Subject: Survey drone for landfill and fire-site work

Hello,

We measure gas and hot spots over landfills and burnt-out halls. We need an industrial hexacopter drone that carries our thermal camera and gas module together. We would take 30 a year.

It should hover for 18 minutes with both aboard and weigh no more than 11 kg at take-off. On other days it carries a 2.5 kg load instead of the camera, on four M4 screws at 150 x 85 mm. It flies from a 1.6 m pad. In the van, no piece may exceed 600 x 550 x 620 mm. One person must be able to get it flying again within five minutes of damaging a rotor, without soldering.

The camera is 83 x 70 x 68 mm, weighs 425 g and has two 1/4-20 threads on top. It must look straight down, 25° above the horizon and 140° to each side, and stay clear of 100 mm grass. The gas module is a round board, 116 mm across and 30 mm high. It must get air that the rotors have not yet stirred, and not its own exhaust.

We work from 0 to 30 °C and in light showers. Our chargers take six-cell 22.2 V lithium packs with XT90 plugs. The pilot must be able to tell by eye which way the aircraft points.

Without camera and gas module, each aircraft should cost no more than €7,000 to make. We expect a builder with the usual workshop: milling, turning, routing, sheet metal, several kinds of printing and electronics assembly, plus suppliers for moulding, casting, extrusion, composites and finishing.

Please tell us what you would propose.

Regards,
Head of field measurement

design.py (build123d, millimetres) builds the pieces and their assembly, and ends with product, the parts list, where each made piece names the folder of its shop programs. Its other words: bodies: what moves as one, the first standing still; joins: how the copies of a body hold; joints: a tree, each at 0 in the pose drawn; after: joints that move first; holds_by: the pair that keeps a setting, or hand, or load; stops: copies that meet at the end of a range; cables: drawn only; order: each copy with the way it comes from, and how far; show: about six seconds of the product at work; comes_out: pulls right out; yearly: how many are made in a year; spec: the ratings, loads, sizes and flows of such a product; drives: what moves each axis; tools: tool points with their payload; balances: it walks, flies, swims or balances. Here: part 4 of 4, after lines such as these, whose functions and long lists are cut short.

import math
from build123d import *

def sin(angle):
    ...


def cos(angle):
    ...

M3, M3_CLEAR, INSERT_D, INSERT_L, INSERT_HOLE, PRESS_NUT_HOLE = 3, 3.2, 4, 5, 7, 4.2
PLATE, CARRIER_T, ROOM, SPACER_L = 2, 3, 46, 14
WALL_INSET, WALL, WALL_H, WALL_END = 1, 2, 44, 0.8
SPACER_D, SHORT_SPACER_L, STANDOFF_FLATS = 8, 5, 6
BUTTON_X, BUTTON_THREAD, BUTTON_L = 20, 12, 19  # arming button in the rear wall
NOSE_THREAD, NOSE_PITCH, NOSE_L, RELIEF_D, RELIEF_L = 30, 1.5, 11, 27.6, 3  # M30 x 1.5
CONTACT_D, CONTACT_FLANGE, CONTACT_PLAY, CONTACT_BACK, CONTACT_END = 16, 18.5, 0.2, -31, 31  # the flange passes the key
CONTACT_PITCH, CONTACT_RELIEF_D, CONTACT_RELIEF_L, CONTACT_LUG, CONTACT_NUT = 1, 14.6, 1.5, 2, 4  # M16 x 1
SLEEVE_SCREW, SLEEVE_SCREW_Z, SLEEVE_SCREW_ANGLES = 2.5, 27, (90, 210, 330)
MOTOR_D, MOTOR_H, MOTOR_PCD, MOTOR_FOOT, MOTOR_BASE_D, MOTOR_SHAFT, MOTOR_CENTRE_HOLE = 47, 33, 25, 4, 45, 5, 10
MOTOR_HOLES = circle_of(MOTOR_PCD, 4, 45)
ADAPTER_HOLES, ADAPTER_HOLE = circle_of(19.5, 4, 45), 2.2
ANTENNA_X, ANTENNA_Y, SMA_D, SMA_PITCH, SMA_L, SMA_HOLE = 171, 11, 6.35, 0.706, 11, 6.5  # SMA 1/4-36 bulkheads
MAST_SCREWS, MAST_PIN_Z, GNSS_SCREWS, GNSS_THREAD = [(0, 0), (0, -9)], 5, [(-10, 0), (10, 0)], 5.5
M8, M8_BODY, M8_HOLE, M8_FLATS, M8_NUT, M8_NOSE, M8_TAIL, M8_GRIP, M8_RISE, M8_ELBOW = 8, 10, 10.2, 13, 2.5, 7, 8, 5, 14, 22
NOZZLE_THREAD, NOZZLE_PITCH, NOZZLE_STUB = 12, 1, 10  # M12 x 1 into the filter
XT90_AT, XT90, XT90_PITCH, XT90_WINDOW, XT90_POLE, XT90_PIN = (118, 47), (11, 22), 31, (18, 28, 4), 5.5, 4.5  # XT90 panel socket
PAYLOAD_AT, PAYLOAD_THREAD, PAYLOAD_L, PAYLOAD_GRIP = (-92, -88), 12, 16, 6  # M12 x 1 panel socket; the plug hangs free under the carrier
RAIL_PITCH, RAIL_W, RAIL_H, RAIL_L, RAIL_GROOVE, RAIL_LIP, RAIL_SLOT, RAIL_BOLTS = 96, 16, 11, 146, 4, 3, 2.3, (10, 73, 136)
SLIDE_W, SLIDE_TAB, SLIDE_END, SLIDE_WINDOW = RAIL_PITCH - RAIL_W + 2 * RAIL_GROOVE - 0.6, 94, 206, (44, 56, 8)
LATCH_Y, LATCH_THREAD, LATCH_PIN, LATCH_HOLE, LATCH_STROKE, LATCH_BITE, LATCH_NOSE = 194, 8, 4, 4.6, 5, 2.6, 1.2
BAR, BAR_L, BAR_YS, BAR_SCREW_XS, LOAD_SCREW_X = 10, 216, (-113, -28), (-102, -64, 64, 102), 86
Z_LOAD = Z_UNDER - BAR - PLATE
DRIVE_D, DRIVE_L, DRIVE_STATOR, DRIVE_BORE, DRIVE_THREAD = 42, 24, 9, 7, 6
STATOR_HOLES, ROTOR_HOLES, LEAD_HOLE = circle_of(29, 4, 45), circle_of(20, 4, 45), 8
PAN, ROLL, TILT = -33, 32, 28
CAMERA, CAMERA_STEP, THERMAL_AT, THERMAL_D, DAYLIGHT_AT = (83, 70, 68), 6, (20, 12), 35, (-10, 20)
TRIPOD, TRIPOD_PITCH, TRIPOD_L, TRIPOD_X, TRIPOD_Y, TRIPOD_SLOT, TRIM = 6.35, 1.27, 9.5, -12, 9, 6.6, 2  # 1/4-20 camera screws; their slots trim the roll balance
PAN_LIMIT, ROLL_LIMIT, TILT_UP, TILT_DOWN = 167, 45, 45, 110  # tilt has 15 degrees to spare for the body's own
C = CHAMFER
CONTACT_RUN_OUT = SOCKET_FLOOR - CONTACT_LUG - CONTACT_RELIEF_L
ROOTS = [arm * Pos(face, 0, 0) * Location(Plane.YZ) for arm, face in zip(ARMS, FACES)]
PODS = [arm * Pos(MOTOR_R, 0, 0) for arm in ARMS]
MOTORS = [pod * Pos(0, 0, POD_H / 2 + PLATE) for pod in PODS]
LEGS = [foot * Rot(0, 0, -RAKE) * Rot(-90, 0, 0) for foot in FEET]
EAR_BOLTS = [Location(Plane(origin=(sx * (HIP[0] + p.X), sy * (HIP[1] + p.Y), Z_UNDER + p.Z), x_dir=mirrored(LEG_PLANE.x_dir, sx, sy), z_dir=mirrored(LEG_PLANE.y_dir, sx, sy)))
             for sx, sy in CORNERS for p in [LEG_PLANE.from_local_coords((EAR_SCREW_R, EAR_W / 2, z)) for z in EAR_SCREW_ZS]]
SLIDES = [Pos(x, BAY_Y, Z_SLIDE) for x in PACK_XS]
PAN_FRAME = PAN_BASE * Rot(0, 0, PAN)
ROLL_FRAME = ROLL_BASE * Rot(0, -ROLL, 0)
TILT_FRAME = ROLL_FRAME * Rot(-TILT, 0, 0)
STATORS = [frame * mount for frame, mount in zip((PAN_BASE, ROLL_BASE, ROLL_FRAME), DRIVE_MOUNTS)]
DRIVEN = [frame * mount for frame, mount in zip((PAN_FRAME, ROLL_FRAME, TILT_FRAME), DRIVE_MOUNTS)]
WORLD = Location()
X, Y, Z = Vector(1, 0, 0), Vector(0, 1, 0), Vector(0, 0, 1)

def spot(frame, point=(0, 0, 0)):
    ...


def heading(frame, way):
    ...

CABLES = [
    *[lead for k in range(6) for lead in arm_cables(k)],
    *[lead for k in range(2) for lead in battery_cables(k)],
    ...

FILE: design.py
# ---------------------------------------------------------------- order of assembly

def some(name, first, last=None):
    return [f"{name}-{n}" for n in range(first, (last or first) + 1)]


def of(name, k, each=1):
    """The copies that belong to arm, leg or battery k."""
    return some(name, k * each + 1, (k + 1) * each)


def put(names, way=Z, travel=60, frame=WORLD):
    return {"put": [names] if isinstance(names, str) else names, "from": heading(frame, way), "travel": travel}


def group(name, steps, way=Z, travel=80, frame=WORLD):
    return [{"group": name, "steps": steps}, put("@" + name, way, travel, frame)]


TUBES = ["Long arm tube-1", "Short arm tube-1", "Long arm tube-2", "Long arm tube-3", "Short arm tube-2", "Long arm tube-4"]
POD_COLOURS = [("White", 1), ("Red", 1), ("Orange", 1), ("Orange", 2), ("Green", 1), ("White", 2)]
COVERS, CAPS = ([f"{colour} {piece}-{n}" for colour, n in POD_COLOURS] for piece in ("pod cover", "nose cap"))
PROPELLERS = [f"Propeller {'CCW' if k % 2 else 'CW'}-{k // 2 + 1}" for k in range(6)]
BRACKETS = ["Rear leg bracket A-1", "Rear leg bracket B-1", "Leg bracket A-1", "Leg bracket B-1"]


def socket_steps(k):
    # The leads get their plugs once they are through socket and nut
    root = ROOTS[k]
    return group(f"socket {k + 1}", [{"put": of("Socket", k)}, put(of("Key", k), Z, 15), put(of("Socket block", k), -Z, 40, root), put(of("Flange screw", k, 4), Z, 30, root),
                                     *group(f"sleeves {k + 1}", [{"put": of("Socket insulator", k)}, put(of("Power sleeve", k, 2) + of("Signal sleeve", k, 2), Z, 20, root)], Z, 50, root),
                                     put(of("Contact nut", k), -Z, 30, root)])


def arm_steps(k):
    root, pod = ROOTS[k], PODS[k]
    motor = of("Motor base", k) + of("Lead sleeve", k) + of("Motor stator", k) + of("Motor bearing", k, 2) + of("Motor bell", k) + of("Motor can", k)
    return group(f"arm {k + 1}", [
        {"put": of("Spigot", k)}, put(of("Spigot seal", k), -Z, 30, root),
        *group(f"pins {k + 1}", [{"put": of("Plug insulator", k)}, put(of("Power pin", k, 2) + of("Signal pin", k, 2), -Z, 20, root)], -Z, 60, root),
        put(of("Union nut", k), Z, 80, root), put(of("Nut brake", k), Z, 70, root), put(of("Lock ring", k), Z, 70, root), put(of("Ring screw", k), Z, 15),
        *[put(name, (cos(angle), sin(angle), 0), 15, root) for name, angle in zip(of("Sleeve screw", k, 3), SLEEVE_SCREW_ANGLES)],
        put(TUBES[k], Z, 50, root), put(of("Spigot pin", k), -Z, 15),
        *group(f"collars {k + 1}", [{"put": [COVERS[k]]}, put(of("Tube clamp", k, 2), Z, 40)], X, 70, pod), put(of("Clamp pin", k), Z, 15),
        *group(f"motor {k + 1}", [{"put": of("Motor plate", k)}, put(motor), put(of("Motor screw", k, 4), -Z, 20), put(of("Propeller adapter", k), Z, 20), put(of("Adapter screw", k, 4), Z, 45)]),
        *group(f"nose {k + 1}", [{"put": [CAPS[k]]}, put(of("Position light", k), -X, 30, pod)], -Z, 40),
        *group(f"pod floor {k + 1}", [{"put": of("Pod floor", k)}, put(of("Speed controller", k), Z, 20), {"put": of("Cable tie", k), "in_place": "tied"}], -Z, 40),
        put(of("Pod bolt", k, 6), Z, 80), put(of("Pod nut", k, 6), -Z, 15)], Z, 60, root)


def bracket_steps(k):
    return [put(BRACKETS[k], Z, 60, LEGS[k]), put(of("Leg clamp bolt", k, 2), Z, 30, EAR_BOLTS[2 * k]), put(of("Leg clamp nut", k, 2), -Z, 20, EAR_BOLTS[2 * k])]


def side_frame_steps(k):
    rear, front = k, 3 - k
    return group(f"side frame {k + 1}", [{"put": of("Skid", k)}, put(of("Foot", rear), Y, 40), put(of("Foot", front), -Y, 40),
                                         *[put(of("Leg", n), Z, 40, LEGS[n]) for n in (rear, front)], *bracket_steps(rear), *bracket_steps(front)], -Z)


def battery_steps(k):
    # The latch is fitted to the slide first, and the carrier's ramp presses its pin down as the pack slides in
    return [*group(f"pack {k + 1}", [{"put": of("Battery slide", k)}, put(of("Latch nut", k), Z, 20), put(of("Battery pad", k), -Z, 10),
                                     put(of("Battery", k), -Z, 40), {"put": of("Battery strap", k, 2), "in_place": "tied"}], Y, SLIDE_END + 10),
            put(of("Latch body", k) + of("Latch pin", k), -Z, 30)]


def drive_steps(k, screws):
    return [put(of("Gimbal stator", k) + of("Gimbal rotor", k), Z, 30, STATORS[k]), put(screws, -Z, 20, STATORS[k])]


ORDER = [
    {"put": ["Bottom plate-1"]}, put(some("Unit nut", 1, 6), -Z, 10), put("Gasket-1"), put(some("Grommet", 1, 3), Z, 10),
    put(some("Standoff", 1, 20), -Z, 20), put(some("Standoff screw", 1, 20), Z, 20),
    *[step for k in range(6) for step in socket_steps(k)],
    put(some("Post", 1, 10)), put(some("Front corner panel", 1, 2) + some("Rear corner panel", 1, 2)),
    *group("rear wall", [{"put": ["Rear panel-1"]}, put("Arming button-1", Y, 30), put("Button nut-1", -Y, 30)]),
    *group("front wall", [{"put": ["Lamp housing-1"]}, put(some("Lamp insert", 1, 4), Y, 15), put([*some("Lamp lens", 1, 2), "Pilot camera-1"], Y, 45), put("Lamp board-1", Y, 30),
                          put(some("Lamp board screw", 1, 2), Y, 30), *group("lamp back", [{"put": ["Lamp back-1"]}, put("Lamp gasket-1", -Y, 10), put("Grommet-4", Y, 10)], Y, 20),
                          put("Front panel-1", Y, 20), put(some("Lamp screw", 1, 4), Y, 20)]),
    put(some("Bottom screw", 1, 34), -Z, 20),
    put("Payload converter-1"), put(some("Lead saddle", 1, 2)), put(some("Saddle screw", 1, 4), -Z, 20),
    *[step for k, name in enumerate(("Computer-1", "Radio-1")) for step in group(f"cooled unit {k + 1}", [{"put": [name]}, put(of("Heat sink", k), -Z, 20)])],
    put(some("Unit screw", 1, 6)), put(some("Stack bolt", 1, 4), -Z, 40), put(some("Short spacer", 1, 4)),
    # The battery sockets' leads are soldered to the preheated board on the bench, and go in with it; every other lead is plugged in
    {"group": "power board", "steps": [{"put": ["Power board-1"]}, put(some("Arm outlet", 1, 6), Z, 20)]}, put(["@power board", *some("Battery socket", 1, 2)]),
    put(some("Socket screw", 1, 4), -Z, 20), {"put": some("Lead tie", 1, 4), "in_place": "tied"}, put(some("Arm plug", 1, 6), Z, 20),
    put(some("Spacer", 1, 4)), put("Deck-1"), put(some("Stack nut", 1, 4)), put(some("Controller pad", 1, 4)), put("Flight controller-1"),
    *group("undercarriage", [
        {"put": ["Carrier plate-1"]}, put([*some("Antenna socket", 1, 4), "Payload socket-1"], Z, 30), put([*some("Antenna nut", 1, 4), "Payload socket nut-1"], -Z, 20),
        put(some("Battery rail", 1, 3), -Z, 20), put(some("Rail bolt", 1, 9), -Z, 30), put(some("Rail nut", 1, 9), Z, 20),
        put(some("Load bar", 1, 2), -Z, 20), put(some("Bar screw", 1, 8), Z, 20), put(some("Heat mark", 1, 2), -Z, 10)], -Z, 40),
    put(some("Carrier bolt", 1, 8), -Z, 20),
    *side_frame_steps(0), *side_frame_steps(1),
    *[step for n in range(12) for step in group(f"bracket screw {n + 1}", [{"put": of("Bracket screw", n)}, put(of("Bracket washer", n), Z, 20)], -Z, 40)],
    put("Gasket-2"),
    # The two service loops are plugged in with the roof held over the body
    *group("roof", [{"put": ["Top plate-1"]}, put([*some("Press nut", 1, 4), "Pod socket-1"], -Z, 15), put("Roof socket nut-1", Z, 20),
                    *group("hood", [{"put": ["Hood-1"]}, put(some("Hood insert", 1, 4), Z, 15), put(some("Hood insert", 5, 8), -Z, 15),
                                    *group("lid", [{"put": ["Hood lid-1"]}, put("Navigation socket-1", -Z, 15), put(["Roof socket nut-2", "Mast foot-1"], Z, 20),
                                                   put([*some("Mast screw", 1, 2), "Lid gasket-1"], -Z, 20)]),
                                    put(some("Hood screw", 1, 4))]),
                    put(some("Hood screw", 5, 8), -Z, 20)]),
    put(some("Top screw", 1, 33), Z, 20),
    put("Mast-1", Z, 30), *group("compass", [{"put": ["Mast cup-1"]}, put("Navigation antenna-1", Z, 20), put(some("Antenna screw", 1, 2), -Z, 20)], Z, 30),
    put(some("Mast pin", 1, 2), Y, 15), put("Navigation plug-1", Z, 20),
    put("Pod stand-1"), put(some("Stand screw", 1, 4)),
    # The pod's lead goes through its grommet with a bare end, and is soldered to the gas module
    # The pod covers four of the roof's screws; for service it comes off first, by its plug and its cross bolt
    *group("sensor pod", [{"put": ["Sensor tray-1"]}, put("Pod grommet-1", -Z, 10), put("Gas module-1"), put("Air pump-1"),
                          *group("dome", [{"put": ["Sensor dome-1"]}, put(some("Dome insert", 1, 4), -Z, 15), put("Nozzle-1", Z, 20), put("Air filter-1", -Z, 60)]),
                          put(some("Dome screw", 1, 4), -Z, 40)], Z, 28),
    *group("cross bolt", [{"put": ["Cross bolt-1"]}, put("Cross washer-1", X, 35)], -X, 40), put("Cross washer-2", X, 20), put("Cross nut-1", X, 20), put("Pod plug-1", Z, 20),
    *group("gimbal", [
        {"put": ["Gimbal plate-1"]}, *drive_steps(0, some("Pan screw", 1, 4) + ["Plate bush-1"]), put("Spacer-5", -Z, 20), put("Stop bolt-1", -Z, 30), put("Stop nut-1", Z, 20),
        put(some("Damper", 1, 4), Z, 20), put("Load plate-1", Z, 20), put(some("Drop pin", 1, 2), -Z, 30), put(some("Drop bolt", 1, 2), -Z, 40), put(some("Drop nut", 1, 2), Z, 20),
        *group("pan arm", [{"put": ["Pan arm-1"]}, put("Pan stop-1", Z, 20), put("Roll stop-1", Z, 20, STATORS[1])], -Z, 30), put(of("Rotor screw", 0, 4) + ["Rotor bush-1"], -Z, 20),
        *drive_steps(1, of("Stator screw", 0, 4) + ["Stator bush-1"]),
        *group("roll arm", [{"put": ["Roll arm-1"]}, put("Tilt stop-1", Z, 20, STATORS[2])], Z, 20, DRIVEN[1]), put(of("Rotor screw", 1, 4) + ["Rotor bush-2"], Z, 20, DRIVEN[1]),
        *group("camera", [{"put": ["Gimbal stator-3", "Gimbal rotor-3"]}, put("Cradle-1", Z, 20, DRIVEN[2]), put(some("Cradle screw", 1, 4) + ["Cradle bush-1"], Z, 20, DRIVEN[2]),
                          put(["Camera-1", "Lens ring-1"], -Z, 80, TILT_FRAME), put([*some("Camera screw", 1, 2), "Gimbal controller-1"], Z, 20, TILT_FRAME),
                          put(some("Controller screw", 1, 2), Z, 20, TILT_FRAME)], -Y, 80, ROLL_FRAME),
        put(of("Stator screw", 1, 4) + ["Stator bush-2"], -Z, 20, STATORS[2])], -Z, 40),
    put(some("Load screw", 1, 4), -Z, 20), put("Payload plug-1", -Z, 30),
    *[put(of("Antenna stem", k) + of("Antenna cap", k) + of("Antenna can", k), -Z, 15) for k in range(2)], put(some("Rod antenna", 1, 2), -Z, 15),
    *[step for k in range(6) for step in arm_steps(k)],
    put(PROPELLERS, Z, 40), put(some("Propeller washer", 1, 6), Z, 30), put(some("Propeller nut", 1, 6), Z, 30),
    *battery_steps(0), *battery_steps(1), put(some("Battery plug", 1, 2), -Z, 20),
]


# ---------------------------------------------------------------- product

def made(folder, material, finish, **more):
    return {"folder": folder, "material": material, "finish": finish, **more}


def unit(name, finish, grams, threads=(), **more):
    return {"bought": name, "finish": finish, "grams": grams, **({"threads": list(threads)} if threads else {}), **more}


def thread(d, pitch, start, end, male=False):
    return {"male": male, "d": d, "pitch": pitch, "from": list(start), "to": list(end)}


def tapped(places, z0, z1, d=M3, pitch=0.5):
    return [thread(d, pitch, (x, y, z0), (x, y, z1)) for x, y in places]


def standard(size, finish, *names):
    return {name: {"bought": size, "finish": finish} for name in names}


LAMINATE = "phenolic laminate"
AL, SHEET_AL = "aluminium 6061-T6", "aluminium 5052-H32"
CARBON, SILVER, DARK, STAINLESS = "#3c3d40 plastic", "aluminium", "#1b1b1d plastic", "stainless steel"
BLACKENED = "blackened steel"
ANODISED = "#1f1f22 anodised"
COLOURS = {"White": "#f2f2f0 plastic", "Red": "#d62f35 plastic", "Orange": "#ff6a10 plastic", "Green": "#1ee01e plastic"}
MOTOR = "outrunner motor 4014, 360 rpm/V, 22.2 V 30 A, with bearings"
GIMBAL_MOTOR = "gimbal motor 42 x 24, hollow shaft, 12 V 1.2 A, with encoder and driver"
THERMAL_CAMERA, PLUNGER, CAN_ANTENNA = "thermal and daylight camera 12 V 8 W", "spring index plunger M8 x 0.75, pin 4", "omnidirectional antenna 5.8 GHz on a stem, SMA plug with swivel nut"
CENTRE = [(0, 0)]
M8_POLES = {"Pod": "4 x 3 A", "Navigation": "6 x 1.5 A"}
ROTOR_NAMES, GIMBAL_NAMES = [f"rotor {k + 1}" for k in range(6)], ["pan", "roll", "tilt"]
GIMBAL_RANGES = [[-PAN_LIMIT - PAN, PAN_LIMIT - PAN], [-ROLL_LIMIT - ROLL, ROLL_LIMIT - ROLL], [-TILT_DOWN - TILT, TILT_UP - TILT]]
GIMBAL_STOPS = [["Pan stop-1", "Spacer-5"], ["Roll arm-1", "Roll stop-1"], ["Cradle-1", "Tilt stop-1"]]

product = {
    "name": "Modular industrial hexacopter",
    "yearly": 30,
    "pieces": {
        **{name: made(name.lower().replace(" ", "_"), LAMINATE, CARBON) for name in (
            "Top plate", "Bottom plate", "Carrier plate", "Deck", "Hood lid", "Lamp back", "Motor plate", "Pod floor", "Battery slide", "Load plate", "Gimbal plate",
            "Long arm tube", "Short arm tube", "Skid", "Mast")},
        "Leg": made("leg", "carbon fibre", CARBON),
        **{name: made(name.lower().replace(" ", "_"), "foam", "black rubber") for name in ("Gasket", "Lid gasket", "Lamp gasket")},
        "Controller pad": made("controller_pad", "foam", "grey rubber"),
        "Battery pad": made("battery_pad", "rubber EPDM", "black rubber"),
        "Front corner panel": made("corner_panel", "ASA", COLOURS["White"]),
        "Rear corner panel": made("corner_panel", "ASA", COLOURS["Red"]),
        "Front panel": made("front_panel", "ASA", COLOURS["White"]),
        "Rear panel": made("rear_panel", "ASA", COLOURS["Red"]),
        **{f"{colour} pod cover": made("pod_cover", "ASA", finish) for colour, finish in COLOURS.items()},
        **{f"{colour} nose cap": made("nose_cap", "ASA", finish) for colour, finish in COLOURS.items()},
        # Nylon that isn't painted is dyed
        "Hood": made("hood", "PA12", "#ff8a12 plastic"),
        "Leg bracket A": made("leg_bracket_a", "PA12", COLOURS["Orange"]),
        "Leg bracket B": made("leg_bracket_b", "PA12", COLOURS["Orange"]),
        "Rear leg bracket A": made("leg_bracket_a", "PA12", COLOURS["Red"]),
        "Rear leg bracket B": made("leg_bracket_b", "PA12", COLOURS["Red"]),
        "Foot": made("foot", "PA12", COLOURS["Green"]),
        "Lamp housing": made("lamp_housing", "PA12", DARK),
        "Lead saddle": made("lead_saddle", "PA12", DARK),
        "Plug insulator": made("plug_insulator", "PA12", DARK),
        "Socket insulator": made("socket_insulator", "PA12", DARK, threads=[thread(CONTACT_D, CONTACT_PITCH, (0, 0, CONTACT_RUN_OUT), (0, 0, CONTACT_BACK), True)]),
        "Sensor tray": made("sensor_tray", "PA12", "#ff6a00 paint"),
        "Sensor dome": made("sensor_dome", "PA12", "#ff6a00 paint"),
        "Pod stand": made("pod_stand", "resin", "#d3dbe6 plastic"),
        "Nozzle": made("nozzle", "acetal (POM)", COLOURS["White"], threads=[thread(NOZZLE_THREAD, NOZZLE_PITCH, (0, 0, -WALL), (0, 0, -NOZZLE_STUB), True)]),
        "Battery rail": made("battery_rail", "acetal (POM)", DARK),
        "Post": made("post", AL, SILVER),
        "Spacer": made("spacer", AL, ANODISED),
        "Drop pin": made("drop_pin", AL, ANODISED),
        "Socket block": made("socket_block", AL, SILVER),
        "Socket": made("socket", AL, SILVER, threads=[thread(NOSE_THREAD, NOSE_PITCH, (0, 0, RELIEF_L), (0, 0, NOSE_L), True)]),
        "Spigot": made("spigot", "aluminium 7075-T6", SILVER),
        "Union nut": made("union_nut", AL, SILVER, threads=[thread(NOSE_THREAD, NOSE_PITCH, (0, 0, RELIEF_L), (0, 0, NOSE_L))]),
        "Lock ring": made("lock_ring", AL, ANODISED),
        "Tube clamp": made("tube_clamp", AL, SILVER),
        "Propeller adapter": made("propeller_adapter", "aluminium 7075-T6", SILVER),
        "Propeller washer": made("propeller_washer", AL, SILVER),
        "Mast foot": made("mast_foot", AL, ANODISED),
        "Mast cup": made("mast_cup", AL, ANODISED),
        "Load bar": made("load_bar", AL, ANODISED),
        **{name: made(name.lower().replace(" ", "_"), SHEET_AL, ANODISED) for name in ("Pan arm", "Roll arm", "Cradle")},
        "Power board": made("power_board", "FR4", "green plastic"),
        "Lamp board": made("lamp_board", "FR4", "white plastic"),

        "Motor base": unit(MOTOR, SILVER, 22, tapped(MOTOR_HOLES, 0, MOTOR_FOOT), material="aluminium"),
        "Lead sleeve": unit(MOTOR, "black rubber", 0.5, material="rubber"),
        "Motor stator": unit(MOTOR, "copper", 82, material="steel"),
        "Motor bearing": unit(MOTOR, "steel", 1.2, material="steel"),
        "Motor bell": unit(MOTOR, SILVER, 22, tapped(ADAPTER_HOLES, MOTOR_H, 28, 2, 0.4), material="aluminium"),
        "Motor can": unit(MOTOR, "#63666b paint", 44, material="steel"),
        "Propeller CW": unit("carbon propeller 17 x 5.8, clockwise", "#76767a plastic", 27),
        "Propeller CCW": unit("carbon propeller 17 x 5.8, anticlockwise", "#76767a plastic", 27),
        "Speed controller": unit("potted brushless speed controller 6S 40 A, with current limit (set to 30 A), telemetry and 5 V output", DARK, 36),
        "Position light": unit("LED 5 mm for 5 V, with built-in resistor", "#402020 plastic", 0.3),
        "Cable tie": unit("cable tie 3 x 150", DARK, 0.5, material="PA6", flexible=True),
        "Lead tie": unit("cable tie 3 x 100", DARK, 0.3, material="PA6", flexible=True),
        "Power sleeve": unit("gold-plated bullet connector 3.5 mm, 50 A, female", "brass", 0.8, material="brass"),
        "Power pin": unit("gold-plated bullet connector 3.5 mm, 50 A, male", "brass", 0.9, material="brass"),
        "Signal sleeve": unit("gold-plated bullet connector 2 mm, female", "brass", 0.3, material="brass"),
        "Signal pin": unit("gold-plated bullet connector 2 mm, male", "brass", 0.3, material="brass"),
        "Contact nut": unit("panel nut M16 x 1", "brass", 3.5, tapped(CENTRE, 0, CONTACT_NUT, CONTACT_D, CONTACT_PITCH), material="brass"),

        "Arm outlet": unit("XT60 board socket 60 A", "yellow plastic", 3.5),
        "Arm plug": unit("XT60 cable plug 60 A", "yellow plastic", 4),
        "Flight controller": unit("flight controller 5 V 3 W with two supply inputs, gyros, accelerometers and barometer", "#2a2a2c plastic", 75),
        "Payload converter": unit("step-down converter 6S to 12 V 5 A with current limit", SILVER, 24),
        "Computer": unit("companion computer 9 to 30 V 8 W, cooled through its base", SILVER, 55),
        "Radio": unit("control and video radio 9 to 30 V 8 W, cooled through its base, four antenna ports", SILVER, 68),
        "Heat sink": unit("extruded heat sink 50 x 32 x 28", ANODISED, 36, material="aluminium"),
        "Heat mark": unit("hot-surface warning label 12 x 24, self-adhesive", "yellow plastic", 0.1),
        "Arming button": unit("sealed push button 12 mm, 24 V 2 A", DARK, 6, [thread(BUTTON_THREAD, 0.75, (0, 0, 0), (0, 0, -10), True)]),
        "Button nut": unit("panel nut M12 x 0.75", "brass", 1, tapped(CENTRE, 0, 2, BUTTON_THREAD, 0.75), material="brass"),
        "Navigation antenna": unit("GNSS receiver with antenna and compass, 5 V", "#3a3b40 plastic", 48, tapped(GNSS_SCREWS, 0, GNSS_THREAD)),
        **{f"{name} socket": unit(f"M8 panel socket, {poles}, sealed, rear-mounted", "brass", 4,
                                  [thread(M8_BODY, 0.75, (0, 0, -PLATE), (0, 0, M8_NOSE), True), *tapped(CENTRE, M8_NOSE, M8_NOSE - M8_GRIP - C, M8, 1)], material="brass")
           for name, poles in M8_POLES.items()},
        **{f"{name} plug": unit(f"M8 cable plug, {poles}, sealed, angled, with swivel nut", DARK, 7, [thread(M8, 1, (0, 0, 0), (0, 0, -M8_GRIP), True)]) for name, poles in M8_POLES.items()},
        "Roof socket nut": unit("panel nut M10 x 0.75", "brass", 1.4, tapped(CENTRE, 0, M8_NUT, M8_BODY, 0.75), material="brass"),
        "Antenna socket": unit("SMA bulkhead socket, angled", "brass", 4, [thread(SMA_D, SMA_PITCH, (0, 0, -PLATE), (0, 0, -SMA_L), True)], material="brass"),
        "Antenna nut": unit("SMA nut 1/4-36", "brass", 0.5, tapped(CENTRE, 0, 2, SMA_D, SMA_PITCH), material="brass"),
        "Rod antenna": unit("rod antenna 2.4 GHz, SMA plug with swivel nut", DARK, 12, tapped(CENTRE, 0, -6, SMA_D, SMA_PITCH)),
        "Antenna stem": unit(CAN_ANTENNA, DARK, 8, tapped(CENTRE, 0, -6, SMA_D, SMA_PITCH)),
        "Antenna cap": unit(CAN_ANTENNA, COLOURS["White"], 2),
        "Antenna can": unit(CAN_ANTENNA, DARK, 6),
        "Battery": unit("lithium polymer pack 22.2 V 10 Ah 25 C with thermistor and protection against short circuit and charge over-current", "#26282c plastic", 1300),
        "Battery strap": unit("hook and loop strap 20 x 330", "black fabric", 6, material="fabric"),
        "Battery socket": unit("XT90 panel socket 90 A", "yellow plastic", 12, tapped([(0, side * XT90_PITCH / 2) for side in (1, -1)], 0, 4)),
        "Battery plug": unit("XT90 anti-spark plug 90 A", "yellow plastic", 10),
        "Latch body": unit(PLUNGER, STAINLESS, 7, [thread(LATCH_THREAD, 0.75, (0, 0, 0), (0, 0, 7), True)], material="stainless steel"),
        "Latch pin": unit(PLUNGER, DARK, 5, material="stainless steel"),
        "Payload socket": unit("M12 panel socket, Y-coded, 4 x 6 A and 4 data poles", "brass", 9, [thread(PAYLOAD_THREAD, 1, (0, 0, 0), (0, 0, -PAYLOAD_L), True)], material="brass"),
        "Payload socket nut": unit("panel nut M12 x 1", "brass", 2, tapped(CENTRE, 0, 3, PAYLOAD_THREAD, 1), material="brass"),
        "Payload plug": unit("M12 cable plug, Y-coded, 4 x 6 A and 4 data poles", DARK, 12, tapped(CENTRE, 0, -PAYLOAD_GRIP, PAYLOAD_THREAD, 1)),
        "Grommet": unit("grommet 8 x 5.5", "black rubber", 0.3, material="rubber EPDM"),
        "Pod grommet": unit("grommet 8 x 3.5", "black rubber", 0.3, material="rubber EPDM"),
        "Short spacer": unit("hexagon spacer 5.5 x 5, tapped M3", "brass", 0.8, tapped(CENTRE, 0, SHORT_SPACER_L), material="brass"),
        "Standoff": unit("hexagon spacer 6 x 14, tapped M3", ANODISED, 0.9, tapped(CENTRE, 0, SPACER_L), material="aluminium"),
        **{name: unit("broaching nut M3 for laminate, knurled shank", STAINLESS, 0.3, tapped(CENTRE, -1.5, 1.5), material="stainless steel") for name in ("Press nut", "Unit nut")},
        "Plate bush": unit("flanged nylon bush 8 x 6 x 2", DARK, 0.1, material="PA6"),
        "Cradle bush": unit("flanged nylon bush 8 x 6 x 4", DARK, 0.15, material="PA6"),
        **{name: unit("flanged nylon bush 8 x 6 x 6", DARK, 0.2, material="PA6") for name in ("Rotor bush", "Stator bush")},
        "Damper": unit("gimbal damping ball 18 x 15 for 8 mm holes, hollow silicone 40 Shore A, 300 g", "black rubber", 2, material="silicone"),
        "Gimbal stator": unit(GIMBAL_MOTOR, ANODISED, 55, tapped(STATOR_HOLES, 0, DRIVE_THREAD), material="aluminium"),
        "Gimbal rotor": unit(GIMBAL_MOTOR, ANODISED, 35, tapped(ROTOR_HOLES, DRIVE_L, DRIVE_L - DRIVE_THREAD), material="aluminium"),
        "Gimbal controller": unit("gimbal controller with gyro, 12 V", DARK, 8),
        "Camera": unit(THERMAL_CAMERA, "#1e1e20 paint", 425, tapped([(TRIPOD_X, side * TRIPOD_Y) for side in (1, -1)], CAMERA[2] / 2 - CAMERA_STEP, CAMERA[2] / 2 - CAMERA_STEP - 8, TRIPOD, TRIPOD_PITCH), material="aluminium"),
        "Camera screw": unit("button head screw 1/4-20 x 3/8", STAINLESS, 3.5, [thread(TRIPOD, TRIPOD_PITCH, (0, 0, 0), (0, 0, -TRIPOD_L), True)], material="stainless steel"),
        "Lens ring": unit(THERMAL_CAMERA, "#d9642c paint", 3, material="aluminium"),
        "Pilot camera": unit("board camera 19 x 19, 5 V", DARK, 8),
        "Lamp lens": unit("LED collimator 17", "#f4efdc plastic", 2, material="acrylic"),
        "Air filter": unit("filter holder M12 x 1 with 25 mm membrane and 3 mm barb", COLOURS["White"], 6, tapped(CENTRE, 0, -8, NOZZLE_THREAD, NOZZLE_PITCH)),
        "Gas module": unit("gas sensor module 12 V with four cells, flow cap, pump driver and serial port", "green plastic", 110),
        "Air pump": unit("diaphragm air pump 12 V 1 W, solder pins", DARK, 18),

        # Screws in tapped metal are set with threadlocker
        **standard("ISO4762 M3x5", BLACKENED, "Controller screw"),
        **standard("ISO4762 M3x6", BLACKENED, "Unit screw", "Socket screw", "Motor screw", "Pan screw"),
        **standard("ISO4762 M3x8", BLACKENED, "Top screw", "Bottom screw", "Flange screw", "Standoff screw", "Carrier bolt", "Hood screw", "Mast screw", "Load screw", "Cradle screw"),
        **standard("ISO4762 M3x10", BLACKENED, "Lamp screw", "Stator screw", "Rotor screw"),
        **standard("ISO4762 M3x12", STAINLESS, "Dome screw"),
        **standard("ISO4762 M3x16", BLACKENED, "Leg clamp bolt", "Bracket screw"),
        **standard("ISO4762 M3x20", BLACKENED, "Rail bolt", "Stop bolt"),
        **standard("ISO4762 M3x30", STAINLESS, "Cross bolt", "Drop bolt"),
        **standard("ISO4017 M3x30", STAINLESS, "Stack bolt"),  # the short spacers fix these as studs, so deck and board lift off from above
        **standard("ISO4762 M3x40", BLACKENED, "Pod bolt"),
        **standard("ISO4762 M2x6", STAINLESS, "Adapter screw"),
        **standard("ISO7380 M2.5x4", BLACKENED, "Sleeve screw", "Ring screw"),
        **standard("ISO7380 M3x8", STAINLESS, "Stand screw", "Bar screw"),
        **standard("ISO7380 M3x16", STAINLESS, "Antenna screw"),
        **standard("TAPPING 2.2x6.5", STAINLESS, "Lamp board screw"),
        **standard("TAPPING 2.9x9.5", STAINLESS, "Saddle screw"),
        **standard("ISO10511 M3", BLACKENED, "Stop nut", "Stack nut", "Pod nut", "Leg clamp nut", "Rail nut", "Cross nut", "Drop nut"),
        **standard("ISO7040 M6", STAINLESS, "Propeller nut"),
        **standard("ISO4035 M8x0.75", STAINLESS, "Latch nut"),
        **standard("INSERT M3x5", "brass", "Hood insert", "Dome insert", "Lamp insert"),
        **standard("ISO7089 M3", STAINLESS, "Bracket washer", "Cross washer"),
        **standard("ISO2338 2x4", STAINLESS, "Spigot pin", "Clamp pin", "Mast pin"),
        **standard("ISO2338 3x4", STAINLESS, "Key"),
        **standard("ISO2338 4x20", STAINLESS, "Pan stop"),
        **standard("ISO2338 4x35", STAINLESS, "Roll stop", "Tilt stop"),
        **standard("ORING 19x1.5", "black rubber", "Spigot seal"),
        **standard("ORING 22x1.5", "black rubber", "Nut brake"),
    },
    # The arms pull out once their union nuts are undone; tightened, they count as frame
    "bodies": {
        "frame": ["Bottom plate-1"],
        **{name: [*of("Motor bell", k), *of("Motor can", k), *of("Propeller adapter", k), *of("Adapter screw", k, 4), PROPELLERS[k], *of("Propeller washer", k), *of("Propeller nut", k)]
           for k, name in enumerate(ROTOR_NAMES)},
        "pan": ["Gimbal rotor-1", "Pan arm-1", "Pan stop-1", "Roll stop-1", "Gimbal stator-2", "Rotor bush-1", "Stator bush-1", *of("Rotor screw", 0, 4), *of("Stator screw", 0, 4)],
        "roll": ["Gimbal rotor-2", "Roll arm-1", "Tilt stop-1", "Gimbal stator-3", "Rotor bush-2", "Stator bush-2", *of("Rotor screw", 1, 4), *of("Stator screw", 1, 4)],
        "tilt": ["Gimbal rotor-3", "Cradle-1", "Camera-1", "Lens ring-1", "Gimbal controller-1", "Cradle bush-1", *some("Camera screw", 1, 2), *some("Controller screw", 1, 2), *some("Cradle screw", 1, 4)],
        **{f"battery {k + 1}": [*of("Battery slide", k), *of("Battery pad", k), *of("Battery", k), *of("Battery strap", k, 2), *of("Latch body", k), *of("Latch nut", k)] for k in range(2)},
        **{f"latch {k + 1}": of("Latch pin", k) for k in range(2)},
    },
    # "press": the knurled inserts are melted in, and the battery and arm plugs are pushed on and pulled off by hand
    # "glue": adhesive tape under pads, gaskets and speed controllers; thermal adhesive under the heat sinks; silicone sealant at hood, lamp back, mast foot and plug insulators
    # Sealant also fills the seams beside the flanges, where it holds nothing
    "joins": [
        *[join for k in range(6) for join in (
            [*of("Key", k), *of("Socket", k), "press"], [TUBES[k], *of("Spigot", k), "glue"], [*of("Plug insulator", k), *of("Spigot", k), "glue"],
            *[[pin, *of("Plug insulator", k), "glue"] for pin in of("Power pin", k, 2) + of("Signal pin", k, 2)],
            *[[sleeve, *of("Socket insulator", k), "glue"] for sleeve in of("Power sleeve", k, 2) + of("Signal sleeve", k, 2)],
            [*of("Spigot pin", k), *of("Spigot", k), "glue"], [*of("Clamp pin", k), of("Tube clamp", k, 2)[1], "glue"],
            [*of("Arm outlet", k), "Power board-1", "solder"], [*of("Arm plug", k), *of("Arm outlet", k), "press"],
            *[[clamp, TUBES[k], "clamp"] for clamp in of("Tube clamp", k, 2)],
            [*of("Position light", k), CAPS[k], "glue"], [*of("Speed controller", k), *of("Pod floor", k), "glue"], [*of("Cable tie", k), *of("Speed controller", k), "tie"])],
        *[join for k in range(4) for join in (
            [*of("Leg", k), *of("Foot", k), "glue"], [*of("Skid", min(k, 3 - k)), *of("Foot", k), "glue"], [BRACKETS[k], *of("Leg", k), "clamp"],
            [*of("Controller pad", k), "Deck-1", "glue"], [*of("Controller pad", k), "Flight controller-1", "glue"],
            [*of("Press nut", k), "Top plate-1", "press"], [*of("Lamp insert", k), "Lamp housing-1", "press"])],
        *[[name, "Bottom plate-1", "press"] for name in some("Unit nut", 1, 6)],
        *[[name, "Hood-1", "press"] for name in some("Hood insert", 1, 8)],
        *[[name, "Sensor dome-1", "press"] for name in some("Dome insert", 1, 4)],
        *[[name, "Lamp housing-1", "glue"] for name in (*some("Lamp lens", 1, 2), "Pilot camera-1")],
        *[join for k in range(2) for join in ([*of("Battery pad", k), *of("Battery slide", k), "glue"], [*of("Latch nut", k), *of("Battery slide", k), "glue"],
                                                 [*of("Battery plug", k), *of("Battery socket", k), "press"], *[[strap, *of("Battery", k), "tie"] for strap in of("Battery strap", k, 2)],
                                                 *[[tie, *of("Lead saddle", k), "tie"] for tie in of("Lead tie", k, 2)])],
        *[[bush, arm, "glue"] for bushes in (some("Rotor bush", 1, 2), some("Stator bush", 1, 2)) for bush, arm in zip(bushes, ("Pan arm-1", "Roll arm-1"))], ["Cradle bush-1", "Cradle-1", "glue"],
        ["Pan stop-1", "Pan arm-1", "press"], ["Roll stop-1", "Pan arm-1", "press"], ["Tilt stop-1", "Roll arm-1", "press"],
        ["Heat sink-1", "Computer-1", "glue"], ["Heat sink-2", "Radio-1", "glue"],
        ["Heat mark-1", "Carrier plate-1", "glue"], ["Heat mark-2", "Carrier plate-1", "glue"],
        ["Gasket-1", "Bottom plate-1", "glue"], ["Gasket-2", "Top plate-1", "glue"], ["Air pump-1", "Gas module-1", "solder"],
        ["Lid gasket-1", "Hood lid-1", "glue"], ["Lamp gasket-1", "Lamp back-1", "glue"], ["Plate bush-1", "Gimbal plate-1", "glue"],
        ["Hood-1", "Top plate-1", "glue"], ["Lamp back-1", "Front panel-1", "glue"], ["Mast foot-1", "Hood lid-1", "glue"],
        ["Mast-1", "Mast foot-1", "glue"], ["Mast-1", "Mast cup-1", "glue"], ["Mast pin-1", "Mast foot-1", "glue"], ["Mast pin-2", "Mast cup-1", "glue"],
    ],
    "joints": [
        *[{"name": name, "type": "hinge", "on": "frame", "moves": name, "at": spot(motor), "axis": [0, 0, 1 if k % 2 else -1]} for k, (name, motor) in enumerate(zip(ROTOR_NAMES, MOTORS))],
        {"name": "pan", "type": "hinge", "on": "frame", "moves": "pan", "at": spot(STATORS[0]), "axis": [0, 0, 1], "range": GIMBAL_RANGES[0]},
        {"name": "roll", "type": "hinge", "on": "pan", "moves": "roll", "at": spot(STATORS[1]), "axis": heading(PAN_FRAME, -Y), "range": GIMBAL_RANGES[1]},
        {"name": "tilt", "type": "hinge", "on": "roll", "moves": "tilt", "at": spot(STATORS[2]), "axis": heading(ROLL_FRAME, -X), "range": GIMBAL_RANGES[2]},
        # A pack's plug is pulled before the pack slides out, and its leads go with it
        *[joint for k, n in enumerate((1, 2)) for joint in (
            {"name": f"battery {n}", "type": "slide", "on": "frame", "moves": f"battery {n}", "at": spot(SLIDES[k]), "axis": [0, 1, 0], "range": [0, RAIL_L + 10], "comes_out": True,
             "after": {f"latch {n}": LATCH_STROKE}, "holds_by": [f"Latch pin-{n}", "Carrier plate-1"]},
            {"name": f"latch {n}", "type": "slide", "on": f"battery {n}", "moves": f"latch {n}", "at": spot(SLIDES[k], (0, LATCH_Y, 0)), "axis": [0, 0, -1], "range": [0, LATCH_STROKE],
             "holds_by": [f"Latch pin-{n}", f"Latch body-{n}"]})],
    ],
    # The gimbal's controller keeps 5 degrees clear of the stops
    "stops": [{"joint": name, "at": end, "between": pieces} for name, ends, pieces in zip(GIMBAL_NAMES, GIMBAL_RANGES, GIMBAL_STOPS) for end in ends],
    # Rotors: 0.0265 N m an ampere, 19 A for good and 30 A at the peak, where each speed controller limits it; 0.8 N m gives 36 N at 6900 rpm
    # Hovering takes 0.36 N m at 4650 rpm, and 0.42 N m with the rated load in the gimbal's place
    "drives": [*[{"joint": name, "by": [*of("Motor stator", k), *of("Motor can", k)], "rated": 0.5, "peak": 0.8, "speed": 41400, "brake": False} for k, name in enumerate(ROTOR_NAMES)],
               *[{"joint": name, "by": [*of("Gimbal stator", k), *of("Gimbal rotor", k)], "rated": 0.12, "peak": 0.2, "speed": 90, "brake": False} for k, name in enumerate(GIMBAL_NAMES)]],
    "tools": [{"on": "Load plate-1", "at": [0, sum(BAR_YS) / 2, Z_LOAD], "payload_kg": 2.5}],
    "balances": True,
    # 22.2 V, 175 A peak: two equally charged packs in parallel, 10 AWG pairs through the XT90 sockets to the power board, which gives their voltage to the flight controller.
    #   The flight controller scales the throttles to 23 V (29 A a rotor at full throttle on fresh packs), and holds the sum of the six current readings to 170 A.
    #   Rotors 1 to 6, limited to 30 A each: a 40 A fuse, an XT60 plug and a 14 AWG pair through the arm's contacts to its speed controller; three phases to the motor; one pair to the position light.
    #   Throttle and current reading: a twin lead from the flight controller through the same contacts. No brakes or encoders: the controllers read back-EMF.
    #   Radio (which feeds the pilot's camera) and computer, 0.4 A each: an outlet and a 2 A fuse for each.
    # 5 V, 1 A, twice: two fused regulators on the board feed the flight controller's two inputs and nothing else; the navigation receiver hangs on the flight controller, through the lid's M8 socket.
    # 12 V, 1 A, twice: a fused regulator on the board for the lamp, and another for the gas module with its pump, through the roof's M8 socket, whose other two poles are the module's serial line to the computer.
    # 12 V, 5 A: the payload converter, behind a 5 A fuse, feeds the load socket alone.
    #   Pan, roll and tilt, 1.2 A each, with their own drivers and encoders, the camera, and the controller with its gyro on the cradle: one chain from the load plug,
    #   with 22 AWG supply cores as far as the roll motor (3.1 A) and 24 AWG beyond (1.9 A).
    # Stop: the arming button, on the flight controller's safety input, blocks all six throttles; pulling the battery plugs isolates everything.
    # Leads that are drawn singly between units have several cores, and end in the units' keyed plugs
    # The body sheds rain from above and from the sides; the cable and socket openings underneath drain it and vent the barometer.
    # Radio and computer give their 8 W each to finned sinks outside the body.
    "cables": CABLES,
    "order": ORDER,
    "show": [{"light": True, "move": {**{name: 360 for name in ROTOR_NAMES}, "roll": -ROLL, "tilt": -TILT, "pan": -PAN}, "seconds": 1.2},
             {"move": {**{name: 1440 for name in ROTOR_NAMES}, "pan": -80, "tilt": -60}, "seconds": 1.5, "steady": True},
             {"move": {**{name: 2880 for name in ROTOR_NAMES}, "pan": 95, "tilt": -90 - TILT, "roll": -45}, "seconds": 2, "steady": True},
             {"move": {**{name: 3960 for name in ROTOR_NAMES}, "pan": 0, "tilt": 0, "roll": 0}, "seconds": 1.5, "steady": True}],
    "spec": {"grams": 8900, "volts": 22.2, "watts": 1300, "run_hours": 0.3,
             "loads": [{"on": "Motor plate-1", "newtons": 36, "way": [0, 0, 1], "at": spot(MOTORS[0])}, {"on": "Load plate-1", "newtons": 25, "way": [0, 0, -1]}]},
}
